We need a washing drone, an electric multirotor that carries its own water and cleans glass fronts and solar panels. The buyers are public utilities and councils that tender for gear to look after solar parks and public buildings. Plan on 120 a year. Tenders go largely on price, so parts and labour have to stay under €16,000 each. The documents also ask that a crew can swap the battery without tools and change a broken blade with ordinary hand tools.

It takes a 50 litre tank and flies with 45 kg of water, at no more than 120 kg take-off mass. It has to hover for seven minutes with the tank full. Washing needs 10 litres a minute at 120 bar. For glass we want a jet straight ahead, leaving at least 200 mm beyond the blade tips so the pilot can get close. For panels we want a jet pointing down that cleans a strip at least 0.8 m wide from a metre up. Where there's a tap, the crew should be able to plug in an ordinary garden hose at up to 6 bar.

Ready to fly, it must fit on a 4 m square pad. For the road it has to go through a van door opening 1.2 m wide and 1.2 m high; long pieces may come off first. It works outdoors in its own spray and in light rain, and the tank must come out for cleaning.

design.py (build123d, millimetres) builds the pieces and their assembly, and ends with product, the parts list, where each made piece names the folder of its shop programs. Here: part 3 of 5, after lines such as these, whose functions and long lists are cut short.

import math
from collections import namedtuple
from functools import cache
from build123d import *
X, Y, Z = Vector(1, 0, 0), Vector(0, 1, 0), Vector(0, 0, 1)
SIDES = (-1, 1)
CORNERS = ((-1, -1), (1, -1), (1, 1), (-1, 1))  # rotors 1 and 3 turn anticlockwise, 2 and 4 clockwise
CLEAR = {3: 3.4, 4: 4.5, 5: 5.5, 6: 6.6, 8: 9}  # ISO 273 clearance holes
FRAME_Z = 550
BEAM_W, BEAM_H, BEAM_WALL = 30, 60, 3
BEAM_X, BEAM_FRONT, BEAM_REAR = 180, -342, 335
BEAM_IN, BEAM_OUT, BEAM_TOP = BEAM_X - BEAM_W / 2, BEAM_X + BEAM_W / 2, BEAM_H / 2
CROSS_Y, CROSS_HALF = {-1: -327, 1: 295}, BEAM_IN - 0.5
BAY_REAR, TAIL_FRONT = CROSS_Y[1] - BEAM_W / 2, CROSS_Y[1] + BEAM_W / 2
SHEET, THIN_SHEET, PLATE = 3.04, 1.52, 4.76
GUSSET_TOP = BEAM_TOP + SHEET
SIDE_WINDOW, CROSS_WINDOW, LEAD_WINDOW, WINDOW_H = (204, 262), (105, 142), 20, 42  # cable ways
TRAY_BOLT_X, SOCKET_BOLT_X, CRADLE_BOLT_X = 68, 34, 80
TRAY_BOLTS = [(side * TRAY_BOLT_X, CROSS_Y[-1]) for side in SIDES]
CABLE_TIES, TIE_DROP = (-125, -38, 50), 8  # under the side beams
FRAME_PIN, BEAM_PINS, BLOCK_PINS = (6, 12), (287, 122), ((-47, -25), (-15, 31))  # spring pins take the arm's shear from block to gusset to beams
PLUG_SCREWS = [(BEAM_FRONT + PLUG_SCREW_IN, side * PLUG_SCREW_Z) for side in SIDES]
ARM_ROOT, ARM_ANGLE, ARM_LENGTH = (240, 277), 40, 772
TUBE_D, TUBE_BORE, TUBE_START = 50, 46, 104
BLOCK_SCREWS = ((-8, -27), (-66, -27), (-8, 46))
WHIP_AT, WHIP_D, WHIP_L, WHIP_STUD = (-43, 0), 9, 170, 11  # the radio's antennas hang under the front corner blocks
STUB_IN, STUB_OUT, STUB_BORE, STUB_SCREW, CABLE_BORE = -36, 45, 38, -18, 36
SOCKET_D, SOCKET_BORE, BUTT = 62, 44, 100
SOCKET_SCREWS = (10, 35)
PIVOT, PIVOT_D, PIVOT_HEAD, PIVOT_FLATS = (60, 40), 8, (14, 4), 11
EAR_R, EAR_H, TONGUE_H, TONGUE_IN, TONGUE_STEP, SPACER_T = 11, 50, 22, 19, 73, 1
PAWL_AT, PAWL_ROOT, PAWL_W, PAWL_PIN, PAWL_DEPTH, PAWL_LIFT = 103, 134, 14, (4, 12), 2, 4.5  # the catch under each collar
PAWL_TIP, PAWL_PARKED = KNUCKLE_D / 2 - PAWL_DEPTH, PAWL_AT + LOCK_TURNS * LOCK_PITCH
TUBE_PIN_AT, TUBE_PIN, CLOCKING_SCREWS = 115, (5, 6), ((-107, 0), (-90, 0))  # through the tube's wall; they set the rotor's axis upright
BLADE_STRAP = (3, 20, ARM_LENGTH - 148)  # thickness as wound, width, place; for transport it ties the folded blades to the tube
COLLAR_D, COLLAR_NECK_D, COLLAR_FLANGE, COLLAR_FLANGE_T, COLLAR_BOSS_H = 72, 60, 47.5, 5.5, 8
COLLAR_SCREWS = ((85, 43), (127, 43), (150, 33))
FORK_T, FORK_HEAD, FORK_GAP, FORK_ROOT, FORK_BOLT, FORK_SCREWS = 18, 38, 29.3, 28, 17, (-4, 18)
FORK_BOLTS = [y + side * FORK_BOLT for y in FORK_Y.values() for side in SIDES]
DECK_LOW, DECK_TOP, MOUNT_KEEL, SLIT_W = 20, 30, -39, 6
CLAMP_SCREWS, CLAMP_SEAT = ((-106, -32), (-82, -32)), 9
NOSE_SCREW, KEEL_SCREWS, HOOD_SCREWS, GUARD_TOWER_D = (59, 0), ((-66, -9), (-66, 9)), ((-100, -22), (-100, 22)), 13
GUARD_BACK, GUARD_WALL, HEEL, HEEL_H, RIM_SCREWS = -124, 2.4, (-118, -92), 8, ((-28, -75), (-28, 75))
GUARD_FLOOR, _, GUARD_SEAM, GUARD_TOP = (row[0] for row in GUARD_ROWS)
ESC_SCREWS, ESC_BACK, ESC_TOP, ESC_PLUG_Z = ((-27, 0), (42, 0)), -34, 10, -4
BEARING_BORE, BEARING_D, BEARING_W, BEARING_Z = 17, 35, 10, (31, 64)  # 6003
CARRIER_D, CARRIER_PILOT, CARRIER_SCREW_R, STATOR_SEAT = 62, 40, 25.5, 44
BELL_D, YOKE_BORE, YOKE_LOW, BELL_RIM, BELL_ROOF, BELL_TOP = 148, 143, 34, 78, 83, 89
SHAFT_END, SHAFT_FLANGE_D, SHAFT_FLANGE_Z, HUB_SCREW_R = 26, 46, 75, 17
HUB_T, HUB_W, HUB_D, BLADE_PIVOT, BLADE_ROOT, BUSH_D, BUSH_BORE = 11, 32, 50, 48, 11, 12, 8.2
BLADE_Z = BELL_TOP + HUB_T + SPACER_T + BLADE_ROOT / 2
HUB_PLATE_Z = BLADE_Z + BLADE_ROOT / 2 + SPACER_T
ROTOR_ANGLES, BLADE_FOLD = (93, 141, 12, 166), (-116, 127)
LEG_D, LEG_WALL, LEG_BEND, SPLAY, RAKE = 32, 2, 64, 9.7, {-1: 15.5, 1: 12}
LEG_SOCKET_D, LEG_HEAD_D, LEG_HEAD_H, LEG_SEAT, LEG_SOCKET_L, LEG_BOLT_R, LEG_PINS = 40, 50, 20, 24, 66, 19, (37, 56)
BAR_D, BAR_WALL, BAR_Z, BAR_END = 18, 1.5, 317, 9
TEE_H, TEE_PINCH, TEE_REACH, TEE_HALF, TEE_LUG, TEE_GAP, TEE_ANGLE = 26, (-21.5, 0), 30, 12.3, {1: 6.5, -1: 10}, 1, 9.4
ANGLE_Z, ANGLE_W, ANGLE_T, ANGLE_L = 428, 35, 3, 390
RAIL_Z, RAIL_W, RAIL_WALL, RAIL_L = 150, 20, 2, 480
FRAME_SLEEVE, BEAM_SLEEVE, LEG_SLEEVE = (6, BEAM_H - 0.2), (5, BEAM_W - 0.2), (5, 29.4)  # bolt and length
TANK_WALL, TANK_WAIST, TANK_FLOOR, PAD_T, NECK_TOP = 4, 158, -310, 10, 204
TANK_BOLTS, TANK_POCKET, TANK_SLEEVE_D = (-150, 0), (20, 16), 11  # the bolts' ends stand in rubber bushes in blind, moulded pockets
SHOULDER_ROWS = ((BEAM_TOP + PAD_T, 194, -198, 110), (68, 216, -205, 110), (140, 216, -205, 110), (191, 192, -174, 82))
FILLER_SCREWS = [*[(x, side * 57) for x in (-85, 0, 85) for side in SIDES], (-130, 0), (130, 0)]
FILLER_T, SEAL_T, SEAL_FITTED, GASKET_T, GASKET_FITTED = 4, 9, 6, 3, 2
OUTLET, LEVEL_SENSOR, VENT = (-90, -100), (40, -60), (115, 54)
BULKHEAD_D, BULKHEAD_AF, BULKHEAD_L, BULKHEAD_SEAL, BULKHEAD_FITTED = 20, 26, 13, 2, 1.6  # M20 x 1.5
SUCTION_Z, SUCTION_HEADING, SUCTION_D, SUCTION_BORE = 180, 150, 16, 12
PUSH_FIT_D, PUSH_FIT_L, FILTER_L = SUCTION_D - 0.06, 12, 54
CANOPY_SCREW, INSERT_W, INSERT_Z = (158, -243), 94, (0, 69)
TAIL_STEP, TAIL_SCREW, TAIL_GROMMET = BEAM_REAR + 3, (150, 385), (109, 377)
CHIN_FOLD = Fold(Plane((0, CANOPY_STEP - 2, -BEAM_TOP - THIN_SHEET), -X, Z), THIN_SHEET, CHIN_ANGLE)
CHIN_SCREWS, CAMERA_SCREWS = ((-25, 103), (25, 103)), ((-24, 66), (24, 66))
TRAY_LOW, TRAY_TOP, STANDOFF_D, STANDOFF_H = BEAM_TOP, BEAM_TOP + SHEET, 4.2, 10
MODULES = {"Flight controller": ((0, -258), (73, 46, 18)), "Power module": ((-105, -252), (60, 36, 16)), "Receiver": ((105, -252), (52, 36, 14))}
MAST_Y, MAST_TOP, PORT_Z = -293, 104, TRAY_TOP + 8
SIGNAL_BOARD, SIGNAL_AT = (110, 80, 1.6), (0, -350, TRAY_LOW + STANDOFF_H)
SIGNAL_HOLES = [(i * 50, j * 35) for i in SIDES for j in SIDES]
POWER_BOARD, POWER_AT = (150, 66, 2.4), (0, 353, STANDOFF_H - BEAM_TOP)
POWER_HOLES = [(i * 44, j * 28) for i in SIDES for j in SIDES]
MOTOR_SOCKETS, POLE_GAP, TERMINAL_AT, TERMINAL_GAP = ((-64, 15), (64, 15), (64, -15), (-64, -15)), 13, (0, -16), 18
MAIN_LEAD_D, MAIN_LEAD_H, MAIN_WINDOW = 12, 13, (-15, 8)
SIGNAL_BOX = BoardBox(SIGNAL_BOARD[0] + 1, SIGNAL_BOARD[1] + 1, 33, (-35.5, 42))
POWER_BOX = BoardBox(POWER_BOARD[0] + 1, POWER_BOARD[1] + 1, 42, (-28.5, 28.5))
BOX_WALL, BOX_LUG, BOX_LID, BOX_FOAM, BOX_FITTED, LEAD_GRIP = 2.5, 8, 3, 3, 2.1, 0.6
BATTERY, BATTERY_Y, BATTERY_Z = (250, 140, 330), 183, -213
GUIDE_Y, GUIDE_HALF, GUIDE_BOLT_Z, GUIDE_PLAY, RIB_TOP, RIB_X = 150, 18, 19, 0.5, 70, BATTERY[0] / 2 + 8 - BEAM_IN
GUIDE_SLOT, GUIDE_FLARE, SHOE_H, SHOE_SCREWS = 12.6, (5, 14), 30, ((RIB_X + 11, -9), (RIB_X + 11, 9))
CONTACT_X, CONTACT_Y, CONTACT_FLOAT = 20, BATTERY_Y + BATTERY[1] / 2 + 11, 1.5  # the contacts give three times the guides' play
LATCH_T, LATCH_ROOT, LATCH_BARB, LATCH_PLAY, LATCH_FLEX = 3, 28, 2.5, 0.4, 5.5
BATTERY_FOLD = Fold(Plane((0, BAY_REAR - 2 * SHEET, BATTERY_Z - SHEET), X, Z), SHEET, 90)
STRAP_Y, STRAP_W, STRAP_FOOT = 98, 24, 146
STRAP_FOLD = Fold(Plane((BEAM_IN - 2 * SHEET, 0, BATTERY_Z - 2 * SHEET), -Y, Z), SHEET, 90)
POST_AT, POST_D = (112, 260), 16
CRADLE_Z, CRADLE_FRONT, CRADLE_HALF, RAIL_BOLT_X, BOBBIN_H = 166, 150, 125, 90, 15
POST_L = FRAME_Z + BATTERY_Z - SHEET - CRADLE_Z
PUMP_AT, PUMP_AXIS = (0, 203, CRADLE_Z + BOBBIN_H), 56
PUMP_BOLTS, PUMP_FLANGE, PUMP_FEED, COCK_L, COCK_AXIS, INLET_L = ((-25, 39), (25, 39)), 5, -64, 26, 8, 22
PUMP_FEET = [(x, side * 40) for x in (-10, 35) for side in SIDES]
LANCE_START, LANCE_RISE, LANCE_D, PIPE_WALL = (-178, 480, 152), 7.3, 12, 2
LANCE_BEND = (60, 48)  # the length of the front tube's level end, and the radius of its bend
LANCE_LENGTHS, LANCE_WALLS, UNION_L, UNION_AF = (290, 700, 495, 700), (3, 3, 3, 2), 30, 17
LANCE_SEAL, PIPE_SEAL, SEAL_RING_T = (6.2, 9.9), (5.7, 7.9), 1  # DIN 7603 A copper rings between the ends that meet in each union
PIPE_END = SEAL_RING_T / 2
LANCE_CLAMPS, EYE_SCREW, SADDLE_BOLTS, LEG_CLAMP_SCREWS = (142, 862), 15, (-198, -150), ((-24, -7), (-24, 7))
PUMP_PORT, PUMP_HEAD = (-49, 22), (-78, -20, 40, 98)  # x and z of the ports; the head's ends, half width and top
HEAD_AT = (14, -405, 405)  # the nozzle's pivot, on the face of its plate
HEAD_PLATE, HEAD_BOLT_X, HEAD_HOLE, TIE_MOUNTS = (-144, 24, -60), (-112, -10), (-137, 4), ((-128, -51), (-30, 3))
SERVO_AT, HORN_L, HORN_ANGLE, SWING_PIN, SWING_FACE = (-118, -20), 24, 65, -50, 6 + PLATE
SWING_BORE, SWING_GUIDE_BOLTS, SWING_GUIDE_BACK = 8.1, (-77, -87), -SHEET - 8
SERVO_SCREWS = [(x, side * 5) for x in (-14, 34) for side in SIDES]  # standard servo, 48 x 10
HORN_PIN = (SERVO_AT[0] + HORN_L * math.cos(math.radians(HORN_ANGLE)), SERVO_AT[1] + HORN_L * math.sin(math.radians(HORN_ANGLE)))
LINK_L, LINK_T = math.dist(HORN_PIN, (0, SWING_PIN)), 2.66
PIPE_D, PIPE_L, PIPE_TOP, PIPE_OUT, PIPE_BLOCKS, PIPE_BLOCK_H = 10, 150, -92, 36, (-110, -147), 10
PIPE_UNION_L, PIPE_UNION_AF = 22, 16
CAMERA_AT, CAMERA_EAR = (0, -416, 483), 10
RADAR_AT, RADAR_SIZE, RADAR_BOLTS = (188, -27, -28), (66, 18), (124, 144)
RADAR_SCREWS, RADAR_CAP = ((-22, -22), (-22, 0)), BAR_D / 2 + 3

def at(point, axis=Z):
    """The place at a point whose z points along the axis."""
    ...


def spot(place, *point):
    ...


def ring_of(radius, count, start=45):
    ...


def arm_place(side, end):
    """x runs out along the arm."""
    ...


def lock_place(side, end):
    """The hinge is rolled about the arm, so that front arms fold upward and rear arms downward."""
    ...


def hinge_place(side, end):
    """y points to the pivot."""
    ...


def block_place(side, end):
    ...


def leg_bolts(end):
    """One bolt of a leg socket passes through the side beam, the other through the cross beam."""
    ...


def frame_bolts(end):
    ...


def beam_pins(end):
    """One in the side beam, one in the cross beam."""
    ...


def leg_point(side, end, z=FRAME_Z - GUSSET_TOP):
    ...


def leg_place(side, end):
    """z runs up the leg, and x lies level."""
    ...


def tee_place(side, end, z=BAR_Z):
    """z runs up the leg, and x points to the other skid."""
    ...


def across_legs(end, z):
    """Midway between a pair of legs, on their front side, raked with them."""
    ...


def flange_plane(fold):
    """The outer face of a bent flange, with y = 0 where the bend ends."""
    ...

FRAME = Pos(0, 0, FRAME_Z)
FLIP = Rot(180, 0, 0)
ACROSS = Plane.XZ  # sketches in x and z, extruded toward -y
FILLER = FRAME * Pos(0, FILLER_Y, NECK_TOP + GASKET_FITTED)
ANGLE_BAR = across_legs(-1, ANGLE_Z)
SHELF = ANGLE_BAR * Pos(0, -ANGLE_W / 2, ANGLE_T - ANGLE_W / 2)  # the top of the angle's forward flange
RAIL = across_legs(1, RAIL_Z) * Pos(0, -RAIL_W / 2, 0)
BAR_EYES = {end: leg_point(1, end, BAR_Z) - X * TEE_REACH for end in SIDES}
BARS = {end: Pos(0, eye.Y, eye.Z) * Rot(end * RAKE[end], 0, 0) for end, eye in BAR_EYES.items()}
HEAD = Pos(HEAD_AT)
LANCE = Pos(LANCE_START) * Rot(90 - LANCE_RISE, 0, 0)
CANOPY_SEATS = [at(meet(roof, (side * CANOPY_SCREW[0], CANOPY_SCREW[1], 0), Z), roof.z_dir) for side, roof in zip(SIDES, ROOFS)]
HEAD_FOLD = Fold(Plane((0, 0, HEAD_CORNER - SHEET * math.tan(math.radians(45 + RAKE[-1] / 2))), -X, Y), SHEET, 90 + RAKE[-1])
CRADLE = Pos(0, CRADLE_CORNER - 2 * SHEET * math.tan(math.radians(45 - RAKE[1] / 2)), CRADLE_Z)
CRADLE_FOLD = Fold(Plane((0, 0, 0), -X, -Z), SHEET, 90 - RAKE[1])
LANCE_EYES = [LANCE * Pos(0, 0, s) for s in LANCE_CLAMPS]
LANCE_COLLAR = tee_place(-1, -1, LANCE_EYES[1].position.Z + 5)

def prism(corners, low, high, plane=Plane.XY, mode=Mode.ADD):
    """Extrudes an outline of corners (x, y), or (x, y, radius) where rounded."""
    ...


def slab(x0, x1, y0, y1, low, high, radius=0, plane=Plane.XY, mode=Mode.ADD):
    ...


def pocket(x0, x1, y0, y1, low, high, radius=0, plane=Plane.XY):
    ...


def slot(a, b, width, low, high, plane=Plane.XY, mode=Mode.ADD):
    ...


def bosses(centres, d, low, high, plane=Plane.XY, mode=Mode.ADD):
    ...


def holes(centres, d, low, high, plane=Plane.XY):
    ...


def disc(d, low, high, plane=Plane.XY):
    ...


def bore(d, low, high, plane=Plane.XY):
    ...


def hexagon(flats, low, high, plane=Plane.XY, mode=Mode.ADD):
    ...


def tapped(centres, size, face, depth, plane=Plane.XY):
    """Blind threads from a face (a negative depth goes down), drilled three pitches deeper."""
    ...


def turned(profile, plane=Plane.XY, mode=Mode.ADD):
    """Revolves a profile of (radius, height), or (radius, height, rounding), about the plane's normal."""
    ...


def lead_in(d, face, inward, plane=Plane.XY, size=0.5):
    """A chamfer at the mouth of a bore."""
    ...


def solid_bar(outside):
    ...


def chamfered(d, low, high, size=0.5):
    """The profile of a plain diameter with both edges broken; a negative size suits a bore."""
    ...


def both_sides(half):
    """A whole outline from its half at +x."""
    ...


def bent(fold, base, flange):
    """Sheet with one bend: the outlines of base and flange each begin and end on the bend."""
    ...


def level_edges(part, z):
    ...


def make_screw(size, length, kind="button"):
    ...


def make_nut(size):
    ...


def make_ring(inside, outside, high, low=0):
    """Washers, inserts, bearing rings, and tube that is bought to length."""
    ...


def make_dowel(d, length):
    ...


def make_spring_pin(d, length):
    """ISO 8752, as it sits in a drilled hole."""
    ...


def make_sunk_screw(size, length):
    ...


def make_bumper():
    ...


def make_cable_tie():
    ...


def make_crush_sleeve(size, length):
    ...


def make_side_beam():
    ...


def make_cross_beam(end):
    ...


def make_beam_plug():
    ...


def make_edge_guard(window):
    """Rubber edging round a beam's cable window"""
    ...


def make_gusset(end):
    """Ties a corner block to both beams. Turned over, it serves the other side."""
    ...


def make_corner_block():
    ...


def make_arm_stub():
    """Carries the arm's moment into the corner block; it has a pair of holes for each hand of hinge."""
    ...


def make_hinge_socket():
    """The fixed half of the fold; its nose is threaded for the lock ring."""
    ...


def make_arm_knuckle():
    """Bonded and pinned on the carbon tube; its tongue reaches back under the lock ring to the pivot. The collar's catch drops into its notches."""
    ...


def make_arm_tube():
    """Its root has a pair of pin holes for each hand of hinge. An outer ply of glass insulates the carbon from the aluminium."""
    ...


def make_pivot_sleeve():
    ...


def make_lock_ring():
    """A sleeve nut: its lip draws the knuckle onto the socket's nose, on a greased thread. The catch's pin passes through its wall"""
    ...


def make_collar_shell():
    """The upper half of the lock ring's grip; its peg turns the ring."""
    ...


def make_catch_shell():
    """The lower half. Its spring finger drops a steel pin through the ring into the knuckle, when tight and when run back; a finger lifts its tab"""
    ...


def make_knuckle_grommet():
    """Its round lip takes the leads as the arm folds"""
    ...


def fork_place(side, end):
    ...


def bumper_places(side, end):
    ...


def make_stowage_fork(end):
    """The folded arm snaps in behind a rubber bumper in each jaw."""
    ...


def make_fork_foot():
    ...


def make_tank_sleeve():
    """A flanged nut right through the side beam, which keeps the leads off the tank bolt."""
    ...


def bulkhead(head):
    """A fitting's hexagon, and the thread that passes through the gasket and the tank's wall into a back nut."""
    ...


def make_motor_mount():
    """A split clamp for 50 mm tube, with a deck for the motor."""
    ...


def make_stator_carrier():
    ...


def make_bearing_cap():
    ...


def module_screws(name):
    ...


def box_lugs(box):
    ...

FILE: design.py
def make_battery():
    (length, width, high), nose = BATTERY, 25 - BATTERY_Z
    with BuildPart() as battery:
        slab(-length / 2, length / 2, -width / 2, width / 2, 0, high, 12)
        chamfer(level_edges(battery, high), 5)
        slab(-length / 2 - 8, length / 2 + 8, GUIDE_Y - BATTERY_Y - 6, GUIDE_Y - BATTERY_Y + 6, 0, RIB_TOP - BATTERY_Z)
        for side in SIDES:
            for y in (0, 35):
                pocket(side * (length / 2 - 1.5), side * length / 2, y - 3, y + 3, 15, high - 50)
        slab(-45, 45, width / 2, BAY_REAR - SHEET - BATTERY_Y - 1, nose, high - 10)
        prism(both_sides([(112, high), (106, high + 38, 12)]), -14, 14, ACROSS)
        prism(both_sides([(88, high), (85, high + 24, 6)]), -14, 14, ACROSS, Mode.SUBTRACT)
        for x in (-CONTACT_X, CONTACT_X):
            prism([(CONTACT_Y - BATTERY_Y + y, nose + z) for y, z in both_sides([(1, -15), (2, -12), (2, 0)])], x - 10, x + 10, Plane.YZ)
    return battery.part


def make_battery_socket():
    blades, half, room = CONTACT_Y - BAY_REAR + SHEET, 10 + CONTACT_FLOAT, 2 + CONTACT_FLOAT
    with BuildPart() as socket:
        slab(-45, 45, -22, 0, -25, 25, 2)
        for x in (-CONTACT_X, CONTACT_X):
            prism([(blades + y, z) for y, z in both_sides([(room, 4), (room, 23), (room + 1.5, 25)])], x - half, x + half, Plane.YZ, Mode.SUBTRACT)
        holes(both_sides([(SOCKET_BOLT_X, 0)]), 5, 0, 11, ACROSS)
    return socket.part


def make_socket_contact():
    leaf = [(2.8, 4), (2.8, 14), (2.6, 20), (3.2, 23), (2.4, 23), (1.8, 20), (2.05, 14), (2.05, 4.8)]
    with BuildPart() as contact:
        prism(both_sides(leaf), -9, 9, Plane.YZ)
    return contact.part


def make_battery_tray():
    """Hangs by its back from the rear cross beam, and by two straps from the side beams."""
    half, ear, strap = BATTERY[0] / 2, STRAP_FOOT + 10, STRAP_Y - BATTERY_FOLD.plane.origin.Y
    with BuildPart() as tray:
        bent(BATTERY_FOLD, both_sides([(100, 0), (100, -5, 2), (half, -5, 4), (half, strap + 105, 10), (ear, strap + 70, 10), (ear, strap - STRAP_W / 2, 6)]),
             both_sides([(100, 0), (100, 25 - BATTERY_Z, 6)]))
        holes(both_sides([(STRAP_FOOT, STRAP_Y)]), CLEAR[6], BATTERY_Z - SHEET, BATTERY_Z)
        holes(both_sides([(BEAM_IN + x, GUIDE_Y + y) for x, y in SHOE_SCREWS]), 4, BATTERY_Z - SHEET, BATTERY_Z)
        pocket(-90, 90, 140, 235, BATTERY_Z - SHEET, BATTERY_Z, 15)
        pocket(-68, 68, -180, -45, -BAY_REAR, SHEET - BAY_REAR, 15, ACROSS)
        pocket(-LEAD_WINDOW, LEAD_WINDOW, *MAIN_WINDOW, -BAY_REAR, SHEET - BAY_REAR, 6, ACROSS)
        holes(both_sides([(SOCKET_BOLT_X, 0), (CRADLE_BOLT_X, 0)]), CLEAR[5], -BAY_REAR, SHEET - BAY_REAR, ACROSS)
        holes(both_sides([POST_AT]), CLEAR[6], BATTERY_Z - SHEET, BATTERY_Z)
    return tray.part


def make_tray_strap():
    half = STRAP_W / 2
    with BuildPart() as strap:
        bent(STRAP_FOLD, both_sides([(half, 0), (half, -24, 4)]), both_sides([(half, 0), (half, half - BATTERY_Z, 4)]))
        holes([(STRAP_FOOT, 0)], CLEAR[5], BATTERY_Z - 2 * SHEET, BATTERY_Z)
        bore(CLEAR[5], BEAM_IN - SHEET, BEAM_IN, Plane.YZ)
    return strap.part


def rib_channel(back, low, top):
    """A block with a slot for one of the battery's ribs; slot and cheeks flare both ways at the top."""
    cheek, face, (flare, run) = RIB_X - 7, RIB_X + GUIDE_PLAY, GUIDE_FLARE
    prism([(cheek, low), (back, low), (back, top), (cheek + flare, top), (cheek, top - run)], -GUIDE_HALF, GUIDE_HALF, ACROSS)
    prism(both_sides([(GUIDE_SLOT / 2, low), (GUIDE_SLOT / 2, top - run), (GUIDE_SLOT / 2 + flare, top)]), cheek, face, Plane.YZ, Mode.SUBTRACT)


def rib_ramp(top):
    face, (flare, run) = RIB_X + GUIDE_PLAY, GUIDE_FLARE
    prism([(face, top - run), (face + flare, top), (face, top)], -GUIDE_SLOT / 2 - flare, GUIDE_SLOT / 2 + flare, ACROSS, Mode.SUBTRACT)


def make_battery_shoe():
    """Holds the foot of a rib on the tray, so that the pack can't rock on its contacts"""
    with BuildPart() as shoe:
        rib_channel(RIB_X + 16, 0, SHOE_H)
        rib_ramp(SHOE_H)
        holes(SHOE_SCREWS, 2.6, 0, 13)
    return shoe.part


def make_battery_guide(latch=False):
    """A rib of the battery slides down its slot. On one side a spring finger hooks over the rib: one hand frees it, the other lifts"""
    face, barb, hook = RIB_X + GUIDE_PLAY, RIB_X - LATCH_BARB, RIB_TOP + LATCH_PLAY
    with BuildPart() as guide:
        rib_channel(0, -25, 24 if latch else 40)
        if latch:
            back = face + LATCH_T
            prism([(face, 24), (back + 3, 24), (back, LATCH_ROOT - 2, 3), (back, hook + 10), (back + 7, hook + 20), (face + 7.5, hook + 22), (face, hook + 11), (barb, hook + 1),
                   (barb, hook), (face, hook)], -GUIDE_HALF, GUIDE_HALF, ACROSS)
        else:
            rib_ramp(40)
        holes([(0, side * GUIDE_BOLT_Z) for side in SIDES], 5.95, -12, 0, Plane.YZ)
    return guide.part


def make_camera_bracket():
    roof = Plane(Pos(CAMERA_AT).inverse() * FRAME * flange_plane(CHIN_FOLD).location)
    with BuildPart() as bracket:
        for side in SIDES:
            slot((0, 0), (0, 70), 14, side * CAMERA_EAR, side * (CAMERA_EAR + 4), Plane.YZ)
        split(bisect_by=roof, keep=Keep.BOTTOM)
        slab(-30, 30, CAMERA_SCREWS[0][1] - 11, CAMERA_SCREWS[0][1] + 11, -3, 0, 4, roof)
        holes(CAMERA_SCREWS, CLEAR[3], -3, 0, roof)
        bore(CLEAR[4], -20, 20, Plane.YZ)
    return bracket.part

def make_camera():
    with BuildPart() as camera:
        slot((-35, -23), (35, -23), 26, -4, 22, ACROSS)
        slab(-16, 16, -37, -9, -8, 24, 4, ACROSS)
        bosses([(0, -23)], 16, 24, 30, ACROSS)
        slot((0, -10), (0, 0), 12, -CAMERA_EAR, CAMERA_EAR, Plane.YZ)
        bore(CLEAR[4], -20, 20, Plane.YZ)
    return camera.part


def make_camera_lamp():
    with BuildPart() as lens:
        turned(solid_bar([(8, 0), (8, 1.5), (5, 3)]))
    return lens.part


def make_radar_bracket():
    x, y, z = RADAR_AT
    with BuildPart() as bracket:
        prism([(114, 12, 5), (x + 26, 12, 5), (x + 26, z - 28, 5), (150, z - 28, 5), (144, z - 40, 4), (114, z - 40, 5)], -y - 4, -y, ACROSS)
        slab(RADAR_BOLTS[0] - 8, RADAR_BOLTS[1] + 8, -7, 7, 5, -y, 3, ACROSS)
        bore(BAR_D, 100, 160, Plane.YZ)
        holes([(bolt, 0) for bolt in RADAR_BOLTS] + [(122, z), (122, z - 32), (136, z - 32)], CLEAR[4], 0, -y, ACROSS)
        holes([(x + dx, z + dz) for dx, dz in RADAR_SCREWS], CLEAR[3], 0, -y, ACROSS)
    return bracket.part


def make_radar_cap():
    """Closes the bracket's saddle round the crossbar"""
    with BuildPart() as cap:
        slab(RADAR_BOLTS[0] - 8, RADAR_BOLTS[1] + 8, -9.5, 9.5, -RADAR_CAP, -4, 3, ACROSS)
        bore(BAR_D, 100, 160, Plane.YZ)
        holes([(bolt, 0) for bolt in RADAR_BOLTS], CLEAR[4], -RADAR_CAP, 0, ACROSS)
    return cap.part


def make_radar():
    size, depth = RADAR_SIZE
    with BuildPart() as radar:
        slab(-size / 2, size / 2, -size / 2, size / 2, 0, depth, 4)
        holes(RADAR_SCREWS, 3, 0, 6)
    return radar.part


def make_radar_window():
    half, depth = RADAR_SIZE[0] / 2 - 3, RADAR_SIZE[1]
    with BuildPart() as window:
        slab(-half, half, -half, half, depth, depth + 1.5, 3)
    return window.part


# ---------------------------------------------------------------- water: tank to pump

def make_tank_outlet():
    stem = SUCTION_Z + 12 - FRAME_Z - TANK_FLOOR
    with BuildPart() as outlet:
        bulkhead(10)
        disc(SUCTION_D, stem, -10)
        bore(SUCTION_BORE, stem, BULKHEAD_L)
    return outlet.part


def make_suction_elbow():
    with BuildPart() as elbow:
        disc(SUCTION_D + 10, -13, 24)
        disc(SUCTION_D + 8, 0, 24, Plane.YZ)
        for plane in (Plane.XY, Plane.YZ):
            bore(PUSH_FIT_D, 12, 24, plane)
        bore(SUCTION_BORE + 1, -7, 12)
        bore(SUCTION_BORE, 0, 12, Plane.YZ)
    return elbow.part


def make_flow_meter():
    with BuildPart() as meter:
        disc(SUCTION_D + 8, -32, 32, Plane.YZ)
        turned(solid_bar(chamfered(36, -16, 22, 3)))
        bore(SUCTION_BORE, -32, 32, Plane.YZ)
        for side in SIDES:
            bore(PUSH_FIT_D, side * 20, side * 32, Plane.YZ)
    return meter.part


def make_filter():
    """Its non-return valve keeps the ground feed out of the tank, so a collet in its outlet holds the tube against the feed's pressure"""
    with BuildPart() as body:
        turned([(5, 0), (12, 0), (12, 8), (15, 8), (15, 20), (12, 20), (12, 42), (10.5, 46), (10.5, FILTER_L), (5, FILTER_L)], Plane.YZ)
        for start in (0, FILTER_L - PUSH_FIT_L):
            bore(PUSH_FIT_D, start, start + PUSH_FIT_L, Plane.YZ)
    return body.part


def make_level_sensor():
    with BuildPart() as sensor:
        bulkhead(10)
        disc(10, BULKHEAD_L, 70)
    return sensor.part


def make_pump_cradle():
    front, y = CRADLE_FRONT - CRADLE.position.Y, CRADLE.position.Y
    with BuildPart() as cradle:
        bent(CRADLE_FOLD, both_sides([(CRADLE_HALF, 0), (CRADLE_HALF, front + 90, 10), (60, front, 10)]), both_sides([(CRADLE_HALF, 0), (CRADLE_HALF, 30, 4)]))
        holes([(PUMP_AT[0] + dx, PUMP_AT[1] + dy - y) for dx, dy in PUMP_FEET] + both_sides([(POST_AT[0], POST_AT[1] - y)]), CLEAR[5], -SHEET, 0)
        holes(both_sides([(RAIL_BOLT_X, 0)]), CLEAR[5], 0, RAIL_W, Plane(CRADLE.inverse() * RAIL * ACROSS.location))
    return cradle.part


def make_cradle_post():
    with BuildPart() as post:
        turned(solid_bar(chamfered(POST_D, 0, POST_L)))
        tapped([(0, 0)], 5, 0, 11)
        tapped([(0, 0)], 5, POST_L, -11)
    return post.part


def make_rubber_mount():
    with BuildPart() as bobbin:
        disc(20, 0, BOBBIN_H)
        bore(5, 0, 6)
        bore(5, BOBBIN_H - 6, BOBBIN_H)
    return bobbin.part


def make_pump():
    with BuildPart() as pump:
        slab(PUMP_HEAD[1], 47, -50, 50, 0, 3, 5)
        slab(-32, 32, 3, 100, PUMP_HEAD[1], 45, 8, Plane.YZ)
        turned(solid_bar([(30, 45), (45, 52), (45, 180), (40, 185)]), Plane((0, 0, PUMP_AXIS), Y, X))
        slab(95, 175, -28, 28, 90, 116, 4)
        holes(PUMP_FEET, CLEAR[5], 0, 3)
        holes(PUMP_BOLTS, 5, PUMP_HEAD[1], PUMP_HEAD[1] + 15, Plane.YZ)
    return pump.part


def make_pump_head():
    """A forged manifold: three plunger barrels between a suction and a delivery gallery."""
    (x, z), (outer, inner, half, top) = PUMP_PORT, PUMP_HEAD
    plungers, valves = ([(y, high) for y in (-25, 0, 25)] for high in (55, 81))
    with BuildPart() as head:
        slab(-half, half, 32, 70, inner - PUMP_FLANGE, inner, 8, Plane.YZ)
        bosses(plungers, 21, outer, inner, Plane.YZ)
        bosses(valves, 21, outer, x, Plane.YZ)
        bosses([PUMP_PORT, (x, valves[0][1])], 22, -half, half, ACROSS)
        slab(x - 6, x + 6, -18, 18, z, valves[0][1])
        slab(PUMP_FEED, x, -10.5, 10.5, z - 10.5, z + 10.5)
        bosses([(x, 0)], 21.5, valves[0][1], top)
        for y, high in plungers + valves:
            hexagon(18, 0, 10, Plane((outer, y, high), Y, -X))
        holes(plungers, 15, outer, inner, Plane.YZ)
        holes([PUMP_PORT], 10, -20, half, ACROSS)
        holes([PUMP_PORT], 16, half - 12, half, ACROSS)
        holes([(0, z)], 16, PUMP_FEED, PUMP_FEED + 12, Plane.YZ)
        holes([PUMP_PORT], 16, -half, 12 - half, ACROSS)
        holes([(x, 0)], 16, top - 12, top)
        holes(PUMP_BOLTS, CLEAR[5], inner - PUMP_FLANGE, inner, Plane.YZ)
    return head.part


def make_inlet_connector():
    """Its collet holds the suction tube against the pressure of the ground feed"""
    with BuildPart() as connector:
        disc(16, -10, 0)
        hexagon(24, 0, 8)
        disc(SUCTION_D + 7, 8, INLET_L)
        bore(10, -10, INLET_L)
        bore(PUSH_FIT_D, INLET_L - PUSH_FIT_L, INLET_L)
    return connector.part


def make_feed_cock():
    """Shuts the ground feed while the pump draws from the tank, so that it sucks no air"""
    with BuildPart() as cock:
        disc(16, -10, 0)
        hexagon(20, 0, COCK_L)
        bore(9, -10, COCK_L)
        bore(16, COCK_L - 11, COCK_L)
        holes([(0, COCK_AXIS)], 12, -10, 7, ACROSS)
    return cock.part


def make_cock_plug():
    with BuildPart() as plug:
        bosses([(0, COCK_AXIS)], 11.96, -11, 7, ACROSS)
        slab(-10, 10, COCK_AXIS - 2, COCK_AXIS + 2, -19, -11, 1.5, ACROSS)
        holes([(0, COCK_AXIS)], 7.5, -6, 6, Plane.YZ)
    return plug.part


def make_hose_coupling():
    with BuildPart() as coupling:
        turned([(5, -10), (8, -10), (8, 0), (15, 0), (17, 3), (17, 14), (15.5, 15), (15.5, 22), (17, 23), (16, 39), (12, 42), (12, 50), (5, 50)])
    return coupling.part


def make_relief_valve():
    with BuildPart() as valve:
        disc(16, -10, 0)
        hexagon(22, 0, 12)
        turned(solid_bar(chamfered(20, 12, 36, 2)))
    return valve.part


def make_diverter_valve():
    with BuildPart() as valve:
        disc(16, -10, 0)
        hexagon(22, 0, 14)
        turned(solid_bar(chamfered(30, 14, 54, 2)))
        turned(solid_bar(chamfered(34, 54, 84, 2)))
    return valve.part


# ---------------------------------------------------------------- water: lance and nozzle

def make_pipe(d, wall, length):
    """Seamless tube with a fine thread on each end."""
    with BuildPart() as pipe:
        disc(d, 0, length)
        bore(d - 2 * wall, 0, length)
    return pipe.part


def make_front_tube():
    """Its front end is bent down by the lance's rise, so that the jet leaves level."""
    with BuildPart() as tube:
        with BuildLine() as path:
            FilletPolyline(Vector(0, 0, 0), Z * (LANCE_LENGTHS[-1] - LANCE_BEND[0]), LANCE_END.position, radius=LANCE_BEND[1])
        with BuildSketch():
            Circle(LANCE_D / 2)
            Circle(LANCE_D / 2 - LANCE_WALLS[-1], mode=Mode.SUBTRACT)
        sweep(path=path.wire())
    return tube.part


def make_union(d, flats, length):
    with BuildPart() as union:
        hexagon(flats, -length / 2, length / 2)
        turned(solid_bar(chamfered(flats + 4, -length / 2, length / 2, 2.5)), mode=Mode.INTERSECT)
        bore(d, -length, length)
    return union.part


def make_hose_end():
    with BuildPart() as end:
        turned([(3, 0), (6, 0), (6, UNION_L / 2), (8, UNION_L / 2), (8, 55), (6, 58), (3, 58)])
    return end.part


def make_lance_tip():
    with BuildPart() as tip:
        turned([(3, 0), (6, 0), (6, UNION_L / 2), (9, UNION_L / 2), (9, 26), (12, 26), (12, 44), (7, 44), (7, 48), (11, 50), (11, 62), (4, 62), (0.6, 56), (0.6, 54), (3, 50)])
    return tip.part


def lance_eye():
    """A slit eye round the lance, drawn shut by one screw."""
    disc(LANCE_D + 10, -10, 10)
    slab(0, EYE_SCREW + 5, -11, 5, -10, 10, 1)
    bore(LANCE_D, -30, 30)
    for side in SIDES:
        lead_in(LANCE_D, side * 10, -side, size=0.8)
    pocket(0, EYE_SCREW + 6, -0.6, 0.6, -11, 11)
    holes([(EYE_SCREW, 0)], 4, -5, 0, ACROSS)
    holes([(EYE_SCREW, 0)], 2.6, 0, 11, ACROSS)


def make_lance_saddle():
    rail = Plane(LANCE_EYES[0].inverse() * RAIL).offset(RAIL_W / 2)
    with BuildPart() as saddle:
        slab(SADDLE_BOLTS[0] - 7, SADDLE_BOLTS[1] + 7, -11, 11, 0, 8, 4, rail)
        lance_eye()
        holes([(x, 0) for x in SADDLE_BOLTS], CLEAR[4], 0, 8, rail)
    return saddle.part


def make_lance_clamp():
    leg = LANCE_EYES[1].inverse() * LANCE_COLLAR
    with BuildPart() as clamp:
        disc(LEG_SOCKET_D, -TEE_H / 2, TEE_H / 2, Plane(leg))
        slab(-29, 0, -5, 11, -TEE_H / 2, TEE_H / 2, 1, Plane(leg))
        slab(-20, 0, -8, 8, -9, 9)
        lance_eye()
        bore(LEG_D, -TEE_H, TEE_H, Plane(leg))
        lead_in(LEG_D, -TEE_H / 2, 1, Plane(leg), 0.8)
        pocket(-30, 0, -0.8, 0.8, -TEE_H, TEE_H, 0, Plane(leg))
        holes(LEG_CLAMP_SCREWS, 4, 0, 5, Plane(leg * ACROSS.location))
        holes(LEG_CLAMP_SCREWS, 2.6, -11, 0, Plane(leg * ACROSS.location))
    return clamp.part


def make_nozzle_plate():
    (left, right, low), (x, z) = HEAD_PLATE, SERVO_AT
    drop = low - HEAD_FOLD.plane.origin.Z
    with BuildPart() as plate:
        bent(HEAD_FOLD, [(-left, 0), (-left, drop, 3), (-right, drop, 3), (-right, 0)], [(-left, 0), (-left, 29, 3), (-right, 29, 3), (-right, 0)])
        pocket(x - 10.3, x + 30.3, z - 10.3, z + 10.3, -SHEET, 0, 1, ACROSS)
        holes([(x + dx, z + dz) for dx, dz in SERVO_SCREWS], CLEAR[3], -SHEET, 0, ACROSS)
        bore(6.2, -SHEET, 0, ACROSS)
        holes([HEAD_HOLE, *TIE_MOUNTS], CLEAR[4], -SHEET, 0, ACROSS)
        holes([(HEAD_AT[0] + bolt, 0) for bolt in HEAD_BOLT_X], CLEAR[4], 0, SHEET, Plane(HEAD.inverse() * SHELF))
    return plate.part


def make_tie_mount():
    with BuildPart() as mount:
        slab(-5, 5, -5, 11, 0, 11, 1)
        pocket(5, 8, 3, 8, -5, 5, 0, Plane.YZ)
        bore(2.6, 0, 11)
    return mount.part


def make_servo_case():
    with BuildPart() as case:
        slab(-10, 30, -10, 10, -36, 4, 1.5)
        slab(-17.5, 37.5, -10, 10, -SHEET - 4, -SHEET, 2)
        holes(SERVO_SCREWS, 4.2, -10, 0)
        bore(6, 0, 4)
    return case.part


def make_servo_horn():
    with BuildPart() as horn:
        disc(15, 5, SWING_FACE)
        slot((0, 0), (HORN_L, 0), 9, 6, SWING_FACE)
        bore(5.9, 5, 9)
        bore(CLEAR[3], 9, SWING_FACE)
        holes([(HORN_L, 0)], 3, 5, SWING_FACE)
    return horn.part


def make_nozzle_link():
    with BuildPart() as link:
        slab(0, LINK_L, -3, 3, 0, LINK_T)
        bosses([(0, 0), (LINK_L, 0)], 12, 0, LINK_T)
        fillet([e for e in link.part.edges().filter_by(Axis.Z) if abs(e.center().Y) > 1], 6)
        holes([(0, 0), (LINK_L, 0)], 4, 0, LINK_T)
    return link.part


SWING_BUSH = [(10, 0.1), (10, SWING_FACE - PLATE), (6.04, SWING_FACE - PLATE), (6.04, SWING_FACE + 0.6), (5.54, SWING_FACE + 1.1)]


def make_swing_bush():
    with BuildPart() as bush:
        turned(solid_bar(SWING_BUSH))
        bore(SWING_BORE, 0, 2 * SWING_FACE)
    return bush.part


def make_swing_arm():
    with BuildPart() as arm:
        slab(-12, 12, PIPE_BLOCKS[1] - 10, 14, 0, PLATE, 3)
        bore(12, 0, PLATE)
        holes([(0, SWING_PIN)], 3, 0, PLATE)
        holes([(0, z) for z in PIPE_BLOCKS], CLEAR[4], 0, PLATE)
        holes([(0, z) for z in SWING_GUIDE_BOLTS], 4, 0, PLATE)
    return arm.part


def make_swing_guide():
    """Straddles the plate's lower edge behind the swing arm, so that a knock on the nozzle doesn't bend the pivot"""
    with BuildPart() as guide:
        slab(-10, 10, SWING_GUIDE_BOLTS[1] - 6, HEAD_PLATE[2] + 7.5, SWING_GUIDE_BACK, SWING_FACE - PLATE, 2)
        pocket(-11, 11, HEAD_PLATE[2] - 11, 0, -SHEET - 0.3, 0.3)
        holes([(0, z) for z in SWING_GUIDE_BOLTS], CLEAR[4], SWING_GUIDE_BACK, SWING_FACE)
        holes([(0, z) for z in SWING_GUIDE_BOLTS], 8.5, SWING_GUIDE_BACK, SWING_GUIDE_BACK + 1.5)
    return guide.part


def make_pipe_block():
    back = PIPE_OUT - SWING_FACE
    with BuildPart() as block:
        prism(both_sides([(14, -10, 2), (14, 7, 2), (6, 7, 4), (6, back)]), -PIPE_BLOCK_H / 2, PIPE_BLOCK_H / 2)
        bore(PIPE_D + 0.1, -PIPE_BLOCK_H, PIPE_BLOCK_H)
        bore(4, 0, 10, ACROSS)
        tapped([(0, 0)], 4, -back, 9, ACROSS)
    return block.part


def make_swivel_elbow():
    with BuildPart() as elbow:
        with BuildLine(ACROSS) as path:
            FilletPolyline((0, 0), (0, 58), (-42, 58), radius=14)
        with BuildSketch():
            Circle(4)
        sweep(path=path.wire())
        disc(PIPE_D, 0, PIPE_UNION_L / 2)
        disc(13, PIPE_UNION_L / 2, 22)
        hexagon(17, 22, 38)
        bosses([(0, 58)], 10, -42, -20, Plane.YZ)
        with BuildSketch():
            Circle(2.5)
        sweep(path=path.wire(), mode=Mode.SUBTRACT)
    return elbow.part


def make_turbo_nozzle():
    with BuildPart() as nozzle:
        turned([(3, 0), (5, 0), (5, PIPE_UNION_L / 2), (14, PIPE_UNION_L / 2), (16, 16), (14.5, 72), (15.5, 74), (15.5, 78), (12, 80), (11, 104), (5, 104),
                (0.6, 96), (0.6, 94), (3, 90)])
    return nozzle.part


# ---------------------------------------------------------------- where the copies stand

def on_each(places, *local):
    return [place * p for place in places for p in local]


def up_at(points, z):
    return [Pos(x, y, z) for x, y in points]


def down_at(points, z):
    return [Pos(x, y, z) * FLIP for x, y in points]


def at_corners(points_of):
    return [(side * x, y) for side, end in CORNERS for x, y in points_of(end)]


def copies(piece, places):
    return [place * piece for place in places]


ARMS, LOCKS, HINGES, BLOCKS, LEGS, TEES = ([f(*c) for c in CORNERS] for f in (arm_place, lock_place, hinge_place, block_place, leg_place, tee_place))
FORK_FEET = [fork_place(side, end) * Plane((0, 0, 0), Z * -end, X).location for side, end in CORNERS]
COLLARS = on_each(LOCKS, Pos(), FLIP)
PIVOTS = [lock * Pos(PIVOT[0], -side * end * PIVOT[1], 0) for lock, (side, end) in zip(LOCKS, CORNERS)]
PODS = on_each(ARMS, Pos(ARM_LENGTH, 0, 0))
ROTORS = [Location(pod.position, (0, 0, angle)) for pod, angle in zip(PODS, ROTOR_ANGLES)]
BLADES = on_each(ROTORS, *[Rot(0, 0, turn) * Pos(BLADE_PIVOT, 0, BLADE_Z) for turn in (0, 180)])
OVER = Rot(0, 180, 0)
GUSSETS = on_each([FRAME], Pos(0, 0, -GUSSET_TOP), OVER * Pos(0, 0, BEAM_TOP), Pos(0, 0, BEAM_TOP), OVER * Pos(0, 0, -GUSSET_TOP))
FORK_SEATS, STRAP_SEATS, TANK_SEATS = ([at((side * BEAM_IN, y, FRAME_Z), X * side) for side in SIDES for y in row] for row in (FORK_BOLTS, [STRAP_Y], TANK_BOLTS))
PIN_POINTS = [p for block, (side, end) in zip(BLOCKS, CORNERS) for p in (*[tuple(spot(block, s, t, 0))[:2] for s, t in BLOCK_PINS], *[(side * x, y) for x, y in beam_pins(end)])]
WHIPS = on_each(ARMS[:2], *down_at([WHIP_AT], -GUSSET_TOP))
SIDE_GUARDS = [Plane((side * BEAM_IN, end * sum(SIDE_WINDOW) / 2, FRAME_Z), Y, X * -side).location for side in SIDES for end in SIDES]
CROSS_GUARDS = [Plane((side * sum(CROSS_WINDOW) / 2, CROSS_Y[1] + end * BEAM_W / 2, FRAME_Z), X, Y * end).location for side, end in CORNERS]
BAY_SEATS = [at((side * x, BAY_REAR, FRAME_Z), Y) for x in (SOCKET_BOLT_X, CRADLE_BOLT_X) for side in SIDES]
LEG_SEATS = [across_legs(end, z) * at((leg_point(side, end, z).X, 0, 0), Y) for end, z in ((-1, ANGLE_Z), (1, RAIL_Z)) for side in SIDES]
BULKHEADS = on_each([FRAME], *up_at([OUTLET, LEVEL_SENSOR], TANK_FLOOR), *down_at([VENT], SHOULDER_ROWS[-1][0]))  # z points into the tank
STRAPS = [FRAME * Location((0, STRAP_Y, 0), (0, 0, 90 - 90 * side)) for side in SIDES]
CHIN = FRAME * flange_plane(CHIN_FOLD).location
POWER, SIGNAL = FRAME * Pos(POWER_AT), FRAME * Pos(SIGNAL_AT)
POWER_BASE, SIGNAL_BASE = on_each([POWER, SIGNAL], Pos(0, 0, SHEET - STANDOFF_H))
POWER_TOP, SIGNAL_TOP = POWER_BASE * Pos(0, 0, POWER_BOX.high + BOX_FITTED), SIGNAL_BASE * Pos(0, 0, SIGNAL_BOX.high + BOX_FITTED)
BOX_SCREWS = [place for base, box in ((SIGNAL_BASE, SIGNAL_BOX), (POWER_BASE, POWER_BOX))
              for place in on_each([base], *down_at(box_lugs(box), -SHEET), *up_at(box_lugs(box), box.high + BOX_FITTED + BOX_LID))]
PLUGS = [POWER * Location((x, y, POWER_BOARD[2]), (0, 0, 180 * (x < 0))) for x, y in MOTOR_SOCKETS[::-1]]
GUIDES = [FRAME * Location((side * BEAM_IN, GUIDE_Y, 0), (0, 0, 90 - 90 * side)) for side in SIDES]
SHOES = on_each(GUIDES, Pos(0, 0, BATTERY_Z))
RADAR = BARS[-1] * Pos(RADAR_AT) * ACROSS.location
SUCTION = Location((*OUTLET, SUCTION_Z), (0, 0, SUCTION_HEADING))
FILTER = SUCTION * Pos(120, 0, 0)
PUMP = Pos(PUMP_AT)
COCK = PUMP * Plane((PUMP_FEED, 0, PUMP_PORT[1]), Z, -X).location
INLET = PUMP * at((PUMP_PORT[0], -PUMP_HEAD[2], PUMP_PORT[1]), -Y)
VALVE = PUMP * at((PUMP_PORT[0], PUMP_HEAD[2], PUMP_PORT[1]), Y)
LANCE_JOINTS = [LANCE * Pos(0, 0, sum(LANCE_LENGTHS[:k]) + k * SEAL_RING_T) for k in range(len(LANCE_LENGTHS))]
LANCE_END = Pos(0, 0, LANCE_LENGTHS[-1] - LANCE_BEND[0]) * Rot(LANCE_RISE, 0, 0) * Pos(0, 0, LANCE_BEND[0])  # the front tube's bent end, seen from its rear end
FACE = HEAD * ACROSS.location  # z points forward out of the nozzle plate
SERVO = FACE * Pos(*SERVO_AT)
LINK = FACE * Location((*HORN_PIN, SWING_FACE + 0.15), (0, 0, math.degrees(math.atan2(SWING_PIN - HORN_PIN[1], -HORN_PIN[0]))))
PIPE = HEAD * Pos(0, -PIPE_OUT, 0)
PIPE_JOINTS = [PIPE * Pos(0, 0, z) for z in (PIPE_TOP, PIPE_TOP - PIPE_L - SEAL_RING_T)]
ON_SEAL = Pos(0, 0, PIPE_END)
LANCE_JOINTS.append(LANCE_JOINTS[-1] * ON_SEAL * LANCE_END * ON_SEAL)
PIPE_HOLDERS = [PIPE * Pos(0, 0, z) for z in PIPE_BLOCKS]

# Screws and nuts, all stainless A2-70: each goes in against its own z.
# Module, cover and radar screws have a nylon patch, since thread lock cracks ABS and ASA.
Fastener = namedtuple("Fastener", "kind size length places")
FASTENERS = {
    "Gusset screw, thread lock": Fastener("button", 5, 12, on_each(BLOCKS, *up_at(BLOCK_SCREWS, GUSSET_TOP), *down_at(BLOCK_SCREWS, -GUSSET_TOP))),
    "Stub screw, thread lock": Fastener("button", 5, 14, on_each(ARMS, *[at((STUB_SCREW, 0, side * GUSSET_TOP), Z * side) for side in SIDES])),
    "Socket screw, thread lock": Fastener("button", 5, 12, on_each(LOCKS, *[at((s, 0, side * SOCKET_D / 2), Z * side) for s in SOCKET_SCREWS for side in SIDES],
                                                                   *[at((SOCKET_SCREWS[0], side * SOCKET_D / 2, 0), Y * side) for side in SIDES])),
    "Blanking screw, thread lock": Fastener("button", 6, 12, on_each(ARMS[:2], *up_at([WHIP_AT], GUSSET_TOP))),
    "Plug screw": Fastener("tapping", 2.9, 9.5, [at((side * BEAM_OUT, y, FRAME_Z + z), X * side) for side in SIDES for y, z in PLUG_SCREWS]),
    "Frame bolt": Fastener("cap", 6, 75, up_at(at_corners(frame_bolts), FRAME_Z + GUSSET_TOP)),
    "Frame nut": Fastener("nut", 6, 0, down_at(at_corners(frame_bolts), FRAME_Z - GUSSET_TOP)),
    "Leg bolt, thread lock": Fastener("cap", 6, 80, up_at(at_corners(leg_bolts), FRAME_Z + GUSSET_TOP)),
    "Skid bolt": Fastener("cap", 4, 50, on_each(LEGS, *[at((LEG_SOCKET_D / 2, 0, -z), X) for z in LEG_PINS])),
    "Skid nut": Fastener("nut", 4, 0, on_each(LEGS, *[at((-LEG_SOCKET_D / 2, 0, -z), -X) for z in LEG_PINS])),
    "Tee bolt": Fastener("button", 4, 35, [BARS[end] * at((side * BAR_EYES[end].X, -TEE_HALF, 0), -Y) for side, end in CORNERS]),
    "Tee screw": Fastener("tapping", 3.5, 16, on_each(TEES, Rot(90, 0, 0) * Pos(*TEE_PINCH, TEE_LUG[1]))),
    "Tee nut": Fastener("nut", 4, 0, [BARS[end] * at((side * BAR_EYES[end].X, TEE_HALF, 0), Y) for side, end in CORNERS]),
    "Angle bolt": Fastener("button", 5, 45, [ANGLE_BAR * at((leg_point(side, -1, ANGLE_Z).X, -ANGLE_T, 0), -Y) for side in SIDES]),
    "Angle nut": Fastener("nut", 5, 0, [ANGLE_BAR * at((leg_point(side, -1, ANGLE_Z).X, LEG_D, 0), Y) for side in SIDES]),
    "Rail bolt": Fastener("button", 5, 45, [RAIL * at((leg_point(side, 1, RAIL_Z).X, RAIL_W / 2 - RAIL_WALL, 0), -Y) for side in SIDES]),
    "Rail nut": Fastener("nut", 5, 0, [RAIL * at((leg_point(side, 1, RAIL_Z).X, RAIL_W / 2 + LEG_D, 0), Y) for side in SIDES]),
    "Pivot screw, thread lock": Fastener("button", 6, 12, on_each(PIVOTS, at((0, 0, -EAR_H / 2), -Z))),
    "Collar screw": Fastener("tapping", 2.9, 13, on_each(COLLARS, *up_at(COLLAR_SCREWS, COLLAR_FLANGE_T))),
    "Clamp screw, thread lock": Fastener("cap", 5, 25, on_each(PODS, *[at((x, -CLAMP_SEAT, z), -Y) for x, z in CLAMP_SCREWS])),
    "Clocking screw, thread lock": Fastener("button", 5, 8, on_each(PODS, *up_at(CLOCKING_SCREWS, DECK_TOP))),
    "Carrier screw, thread lock": Fastener("cap", 5, 20, on_each(PODS, *down_at(ring_of(CARRIER_SCREW_R, 4), DECK_LOW - SHEET))),
    "Hub screw, thread lock": Fastener("cap", 5, 25, on_each(ROTORS, *up_at(ring_of(HUB_SCREW_R, 4), BELL_TOP + HUB_T))),
    "Blade bolt, thread lock": Fastener("button", 8, 30, on_each(BLADES, Pos(0, 0, HUB_PLATE_Z + PLATE + 1.6 - BLADE_Z))),
    "Controller screw, thread lock": Fastener("button", 4, 8, on_each(PODS, *down_at(ESC_SCREWS, GUARD_FLOOR))),
    "Guard screw, thread lock": Fastener("button", 4, 10, on_each(PODS, *down_at([NOSE_SCREW], DECK_LOW - GUARD_WALL), *down_at(KEEL_SCREWS, MOUNT_KEEL - GUARD_WALL))),
    "Hood screw, thread lock": Fastener("button", 3, 8, on_each(PODS, *up_at(HOOD_SCREWS, DECK_TOP + GUARD_WALL))),
    "Rim screw": Fastener("tapping", 2.9, 9.5, on_each(PODS, *up_at(RIM_SCREWS, GUARD_SEAM + GUARD_WALL))),
    "Fork screw": Fastener("sunk", 5, 20, on_each(FORK_FEET, *down_at([(x, 0) for x in FORK_SCREWS], 0))),
    "Fork bolt": Fastener("button", 5, 45, on_each(FORK_SEATS, FLIP)),
    "Fork nut": Fastener("nut", 5, 0, on_each(FORK_SEATS, Pos(0, 0, BEAM_W + PLATE))),
    "Mast screw": Fastener("tapping", 3.5, 13, down_at([(0, MAST_Y), *both_sides([CANOPY_SCREW])], FRAME_Z + TRAY_LOW)),
    "Tail screw": Fastener("tapping", 3.5, 13, down_at(both_sides([TAIL_SCREW]), FRAME_Z - BEAM_TOP)),
    "Tray bolt": Fastener("cap", 6, 75, up_at(TRAY_BOLTS, FRAME_Z + TRAY_TOP)),
    "Tray nut": Fastener("nut", 6, 0, down_at(TRAY_BOLTS, FRAME_Z - BEAM_TOP - THIN_SHEET)),
    "Module screw": Fastener("button", 3, 8, down_at([p for name in MODULES for p in module_screws(name)], FRAME_Z + TRAY_LOW)),
    "Board screw, thread lock": Fastener("button", 3, 8, on_each([SIGNAL], *up_at(SIGNAL_HOLES, SIGNAL_BOARD[2])) + on_each([POWER], *up_at(POWER_HOLES, POWER_BOARD[2]))),
    "Box screw": Fastener("tapping", 2.9, 9.5, BOX_SCREWS),
    "Cover screw": Fastener("button", 4, 8, on_each([FRAME], *CANOPY_SEATS)),
    "Chin screw": Fastener("tapping", 3.5, 13, on_each([CHIN], *down_at(CHIN_SCREWS, 0))),
    "Bracket screw": Fastener("button", 3, 10, on_each([CHIN], *down_at(CAMERA_SCREWS, -3))),
    "Bracket nut": Fastener("nut", 3, 0, on_each([CHIN], *up_at(CAMERA_SCREWS, THIN_SHEET))),
    "Camera bolt": Fastener("button", 4, 35, [Pos(CAMERA_AT) * at((-CAMERA_EAR - 4, 0, 0), -X)]),
    "Camera nut": Fastener("nut", 4, 0, [Pos(CAMERA_AT) * at((CAMERA_EAR + 4, 0, 0), X)]),
    "Radar screw": Fastener("button", 3, 8, on_each([RADAR], *down_at(RADAR_SCREWS, -4))),
    "Radar bolt": Fastener("cap", 4, 50, [BARS[-1] * at((x, RADAR_AT[1], 0), -Y) for x in RADAR_BOLTS]),
    "Radar nut": Fastener("nut", 4, 0, [BARS[-1] * at((x, RADAR_CAP, 0), Y) for x in RADAR_BOLTS]),
    "Hanger bolt": Fastener("button", 5, 45, [at((side * CRADLE_BOLT_X, TAIL_FRONT + SHEET, FRAME_Z), Y) for side in SIDES]),
    "Hanger nut": Fastener("nut", 5, 0, [at((side * CRADLE_BOLT_X, BAY_REAR - SHEET, FRAME_Z), -Y) for side in SIDES]),
    "Strap bolt": Fastener("button", 5, 14, on_each(STRAPS, at((STRAP_FOOT, 0, BATTERY_Z)))),
    "Beam bolt": Fastener("button", 5, 45, on_each(STRAP_SEATS, Pos(0, 0, -SHEET) * FLIP)),
    "Strap nut": Fastener("nut", 5, 0, on_each(STRAPS, at((BEAM_OUT, 0, 0), X), at((STRAP_FOOT, 0, BATTERY_Z - 2 * SHEET), -Z))),
    "Shoe screw": Fastener("tapping", 3.5, 13, on_each(SHOES, *down_at(SHOE_SCREWS, -SHEET))),
    "Connector bolt, thread lock": Fastener("button", 5, 45, [at((side * SOCKET_BOLT_X, TAIL_FRONT + SHEET, FRAME_Z), Y) for side in SIDES]),
    "Guide bolt, thread lock": Fastener("button", 5, 12, on_each(GUIDES, *[at((BEAM_WALL, 0, side * GUIDE_BOLT_Z), X) for side in SIDES])),
    "Tank bolt, thread lock": Fastener("button", 8, 50, on_each(TANK_SEATS, Pos(0, 0, BEAM_W))),
    "Filler screw": Fastener("button", 4, 20, on_each([FILLER], *up_at(FILLER_SCREWS, FILLER_T))),
    "Filler nut": Fastener("nut", 4, 0, on_each([FILLER], *down_at(FILLER_SCREWS, -GASKET_FITTED - TANK_WALL - 0.8))),
    "Cradle bolt": Fastener("button", 5, 14, [RAIL * at((side * RAIL_BOLT_X, RAIL_WALL - RAIL_W / 2, 0), Y) for side in SIDES]),

    "Cradle nut": Fastener("nut", 5, 0, [RAIL * at((side * RAIL_BOLT_X, -RAIL_W / 2 - SHEET, 0), -Y) for side in SIDES]),
    "Post screw, thread lock": Fastener("button", 5, 12, down_at(both_sides([POST_AT]), CRADLE_Z - SHEET) + up_at(both_sides([POST_AT]), FRAME_Z + BATTERY_Z)),
    "Pump screw, thread lock": Fastener("button", 5, 8, on_each([PUMP], *down_at(PUMP_FEET, -BOBBIN_H - SHEET), *up_at(PUMP_FEET, 3))),
    "Head bolt, thread lock": Fastener("cap", 5, 16, [PUMP * at((PUMP_HEAD[1] - PUMP_FLANGE, y, z), -X) for y, z in PUMP_BOLTS]),
    "Saddle bolt": Fastener("button", 4, 20, [RAIL * at((x, 0, RAIL_W / 2 - RAIL_WALL), -Z) for x in SADDLE_BOLTS]),
    "Saddle nut": Fastener("nut", 4, 0, [RAIL * Pos(x, 0, RAIL_W / 2 + 8) for x in SADDLE_BOLTS]),
    "Lance screw": Fastener("tapping", 3.5, 16, on_each(LANCE_EYES, at((EYE_SCREW, 5, 0), Y)) + [LANCE_COLLAR * at((x, -5, z), -Y) for x, z in LEG_CLAMP_SCREWS]),
    "Plate bolt": Fastener("button", 4, 14, [SHELF * at((HEAD_AT[0] + x, 0, SHEET)) for x in HEAD_BOLT_X]),
    "Plate nut": Fastener("nut", 4, 0, [SHELF * at((HEAD_AT[0] + x, 0, -ANGLE_T), -Z) for x in HEAD_BOLT_X]),
    "Tie mount screw": Fastener("tapping", 3.5, 13, on_each([FACE], *up_at(TIE_MOUNTS, 0))),
    "Servo screw": Fastener("button", 3, 12, on_each([SERVO], *down_at(SERVO_SCREWS, -SHEET - 4))),
    "Servo nut": Fastener("nut", 3, 0, on_each([SERVO], *up_at(SERVO_SCREWS, 0))),
    "Horn screw, thread lock": Fastener("button", 3, 8, [SERVO * Pos(0, 0, SWING_FACE)]),
    "Swing nut": Fastener("nut", 6, 0, [FACE * at((0, 0, -SHEET), -Z)]),
    "Swing guide screw, thread lock": Fastener("button", 4, 20, [FACE * at((0, z, SWING_GUIDE_BACK + 1.5), -Z) for z in SWING_GUIDE_BOLTS]),
    "Block screw, thread lock": Fastener("button", 4, 12, [FACE * at((0, z, SWING_FACE - PLATE), -Z) for z in PIPE_BLOCKS]),
}


def fasteners(name):
    kind, size, length, places = FASTENERS[name]
    return copies(make_nut(size) if kind == "nut" else make_sunk_screw(size, length) if kind == "sunk" else make_screw(size, length, kind), places)


if __name__ == "__main__":
    assembly = Compound(children=[
        *copies(make_side_beam(), [FRAME * OVER * Pos(BEAM_X, 0, 0), FRAME * Pos(BEAM_X, 0, 0)]),  # Side beam
        Location((0, CROSS_Y[-1], FRAME_Z)) * make_cross_beam(-1),  # Front cross beam-1
        Location((0, CROSS_Y[1], FRAME_Z)) * make_cross_beam(1),  # Rear cross beam-1
        *copies(make_beam_plug(), [Location((side * BEAM_X, BEAM_REAR if end > 0 else BEAM_FRONT, FRAME_Z), (-90 * end, 0, 0)) for side, end in CORNERS]),  # Beam plug
        *copies(make_crush_sleeve(*FRAME_SLEEVE), up_at(at_corners(frame_bolts) + at_corners(leg_bolts) + TRAY_BOLTS, FRAME_Z - BEAM_TOP)),  # Frame sleeve
        *copies(make_crush_sleeve(*BEAM_SLEEVE), FORK_SEATS + BAY_SEATS + STRAP_SEATS),  # Beam sleeve
        *copies(make_tank_sleeve(), TANK_SEATS),  # Tank sleeve
        *copies(make_spring_pin(*FRAME_PIN), up_at(PIN_POINTS, FRAME_Z - GUSSET_TOP) + down_at(PIN_POINTS, FRAME_Z + GUSSET_TOP)),  # Frame pin
        *copies(make_edge_guard(SIDE_WINDOW), SIDE_GUARDS),  # Side edge guard
        *copies(make_edge_guard(CROSS_WINDOW), CROSS_GUARDS),  # Cross edge guard
        *copies(make_cable_tie(), up_at([(side * BEAM_X, y) for side in SIDES for y in CABLE_TIES], FRAME_Z - BEAM_TOP)),  # Cable tie
        *copies(make_gusset(-1), GUSSETS),  # Front gusset
        *copies(make_gusset(1), GUSSETS),  # Rear gusset
        *copies(make_corner_block(), BLOCKS),  # Corner block
        *copies(make_arm_stub(), LOCKS),  # Arm stub
        *copies(make_hinge_socket(), HINGES),  # Hinge socket
        *copies(make_pivot_sleeve(), on_each(PIVOTS, Pos(0, 0, EAR_H / 2))),  # Pivot sleeve
        *copies(make_ring(PIVOT_D + 0.2, 18, SPACER_T), on_each(PIVOTS, *[at((0, 0, side * TONGUE_H / 2), Z * side) for side in SIDES])),  # Hinge washer
        *copies(make_arm_knuckle(), HINGES),  # Arm knuckle
        *copies(make_arm_tube(), ARMS),  # Arm tube
        *copies(make_spring_pin(*TUBE_PIN), on_each(COLLARS, Pos(TUBE_PIN_AT, 0, TUBE_BORE / 2 - 0.2))),  # Tube pin
        *copies(make_knuckle_grommet(), ARMS),  # Knuckle grommet
        *copies(make_ring(TUBE_D, TUBE_D + 2 * BLADE_STRAP[0], BLADE_STRAP[1]), on_each(ARMS, at((BLADE_STRAP[2], 0, 0), X))),  # Blade strap
        *copies(make_lock_ring(), HINGES),  # Lock ring
        *copies(make_collar_shell(), COLLARS[::2]),  # Collar shell
        *copies(make_catch_shell(), COLLARS[1::2]),  # Catch shell
        *copies(make_dowel(*PAWL_PIN), on_each(COLLARS[1::2], Pos(PAWL_AT, 0, PAWL_TIP))),  # Catch pin
        *copies(make_stowage_fork(-1), [fork_place(side, -1) for side in SIDES]),  # Upper fork
        *copies(make_stowage_fork(1), [fork_place(side, 1) for side in SIDES]),  # Lower fork
        *copies(make_fork_foot(), FORK_FEET),  # Fork foot
        *copies(make_bumper(), [place for corner in CORNERS for place in bumper_places(*corner)]),  # Fork bumper

        *copies(make_motor_mount(), PODS),  # Motor mount
        *copies(make_stator_carrier(), PODS),  # Stator carrier
        *copies(make_bearing_cap(), on_each(PODS, Pos(0, 0, DECK_LOW - SHEET))),  # Bearing cap
        *copies(make_ring(23, BEARING_D, BEARING_W), on_each(PODS, *[Pos(0, 0, z) for z in BEARING_Z])),  # Bearing outer ring
        *copies(make_ring(BEARING_BORE, 22.8, BEARING_W), on_each(PODS, *[Pos(0, 0, z) for z in BEARING_Z])),  # Bearing inner ring
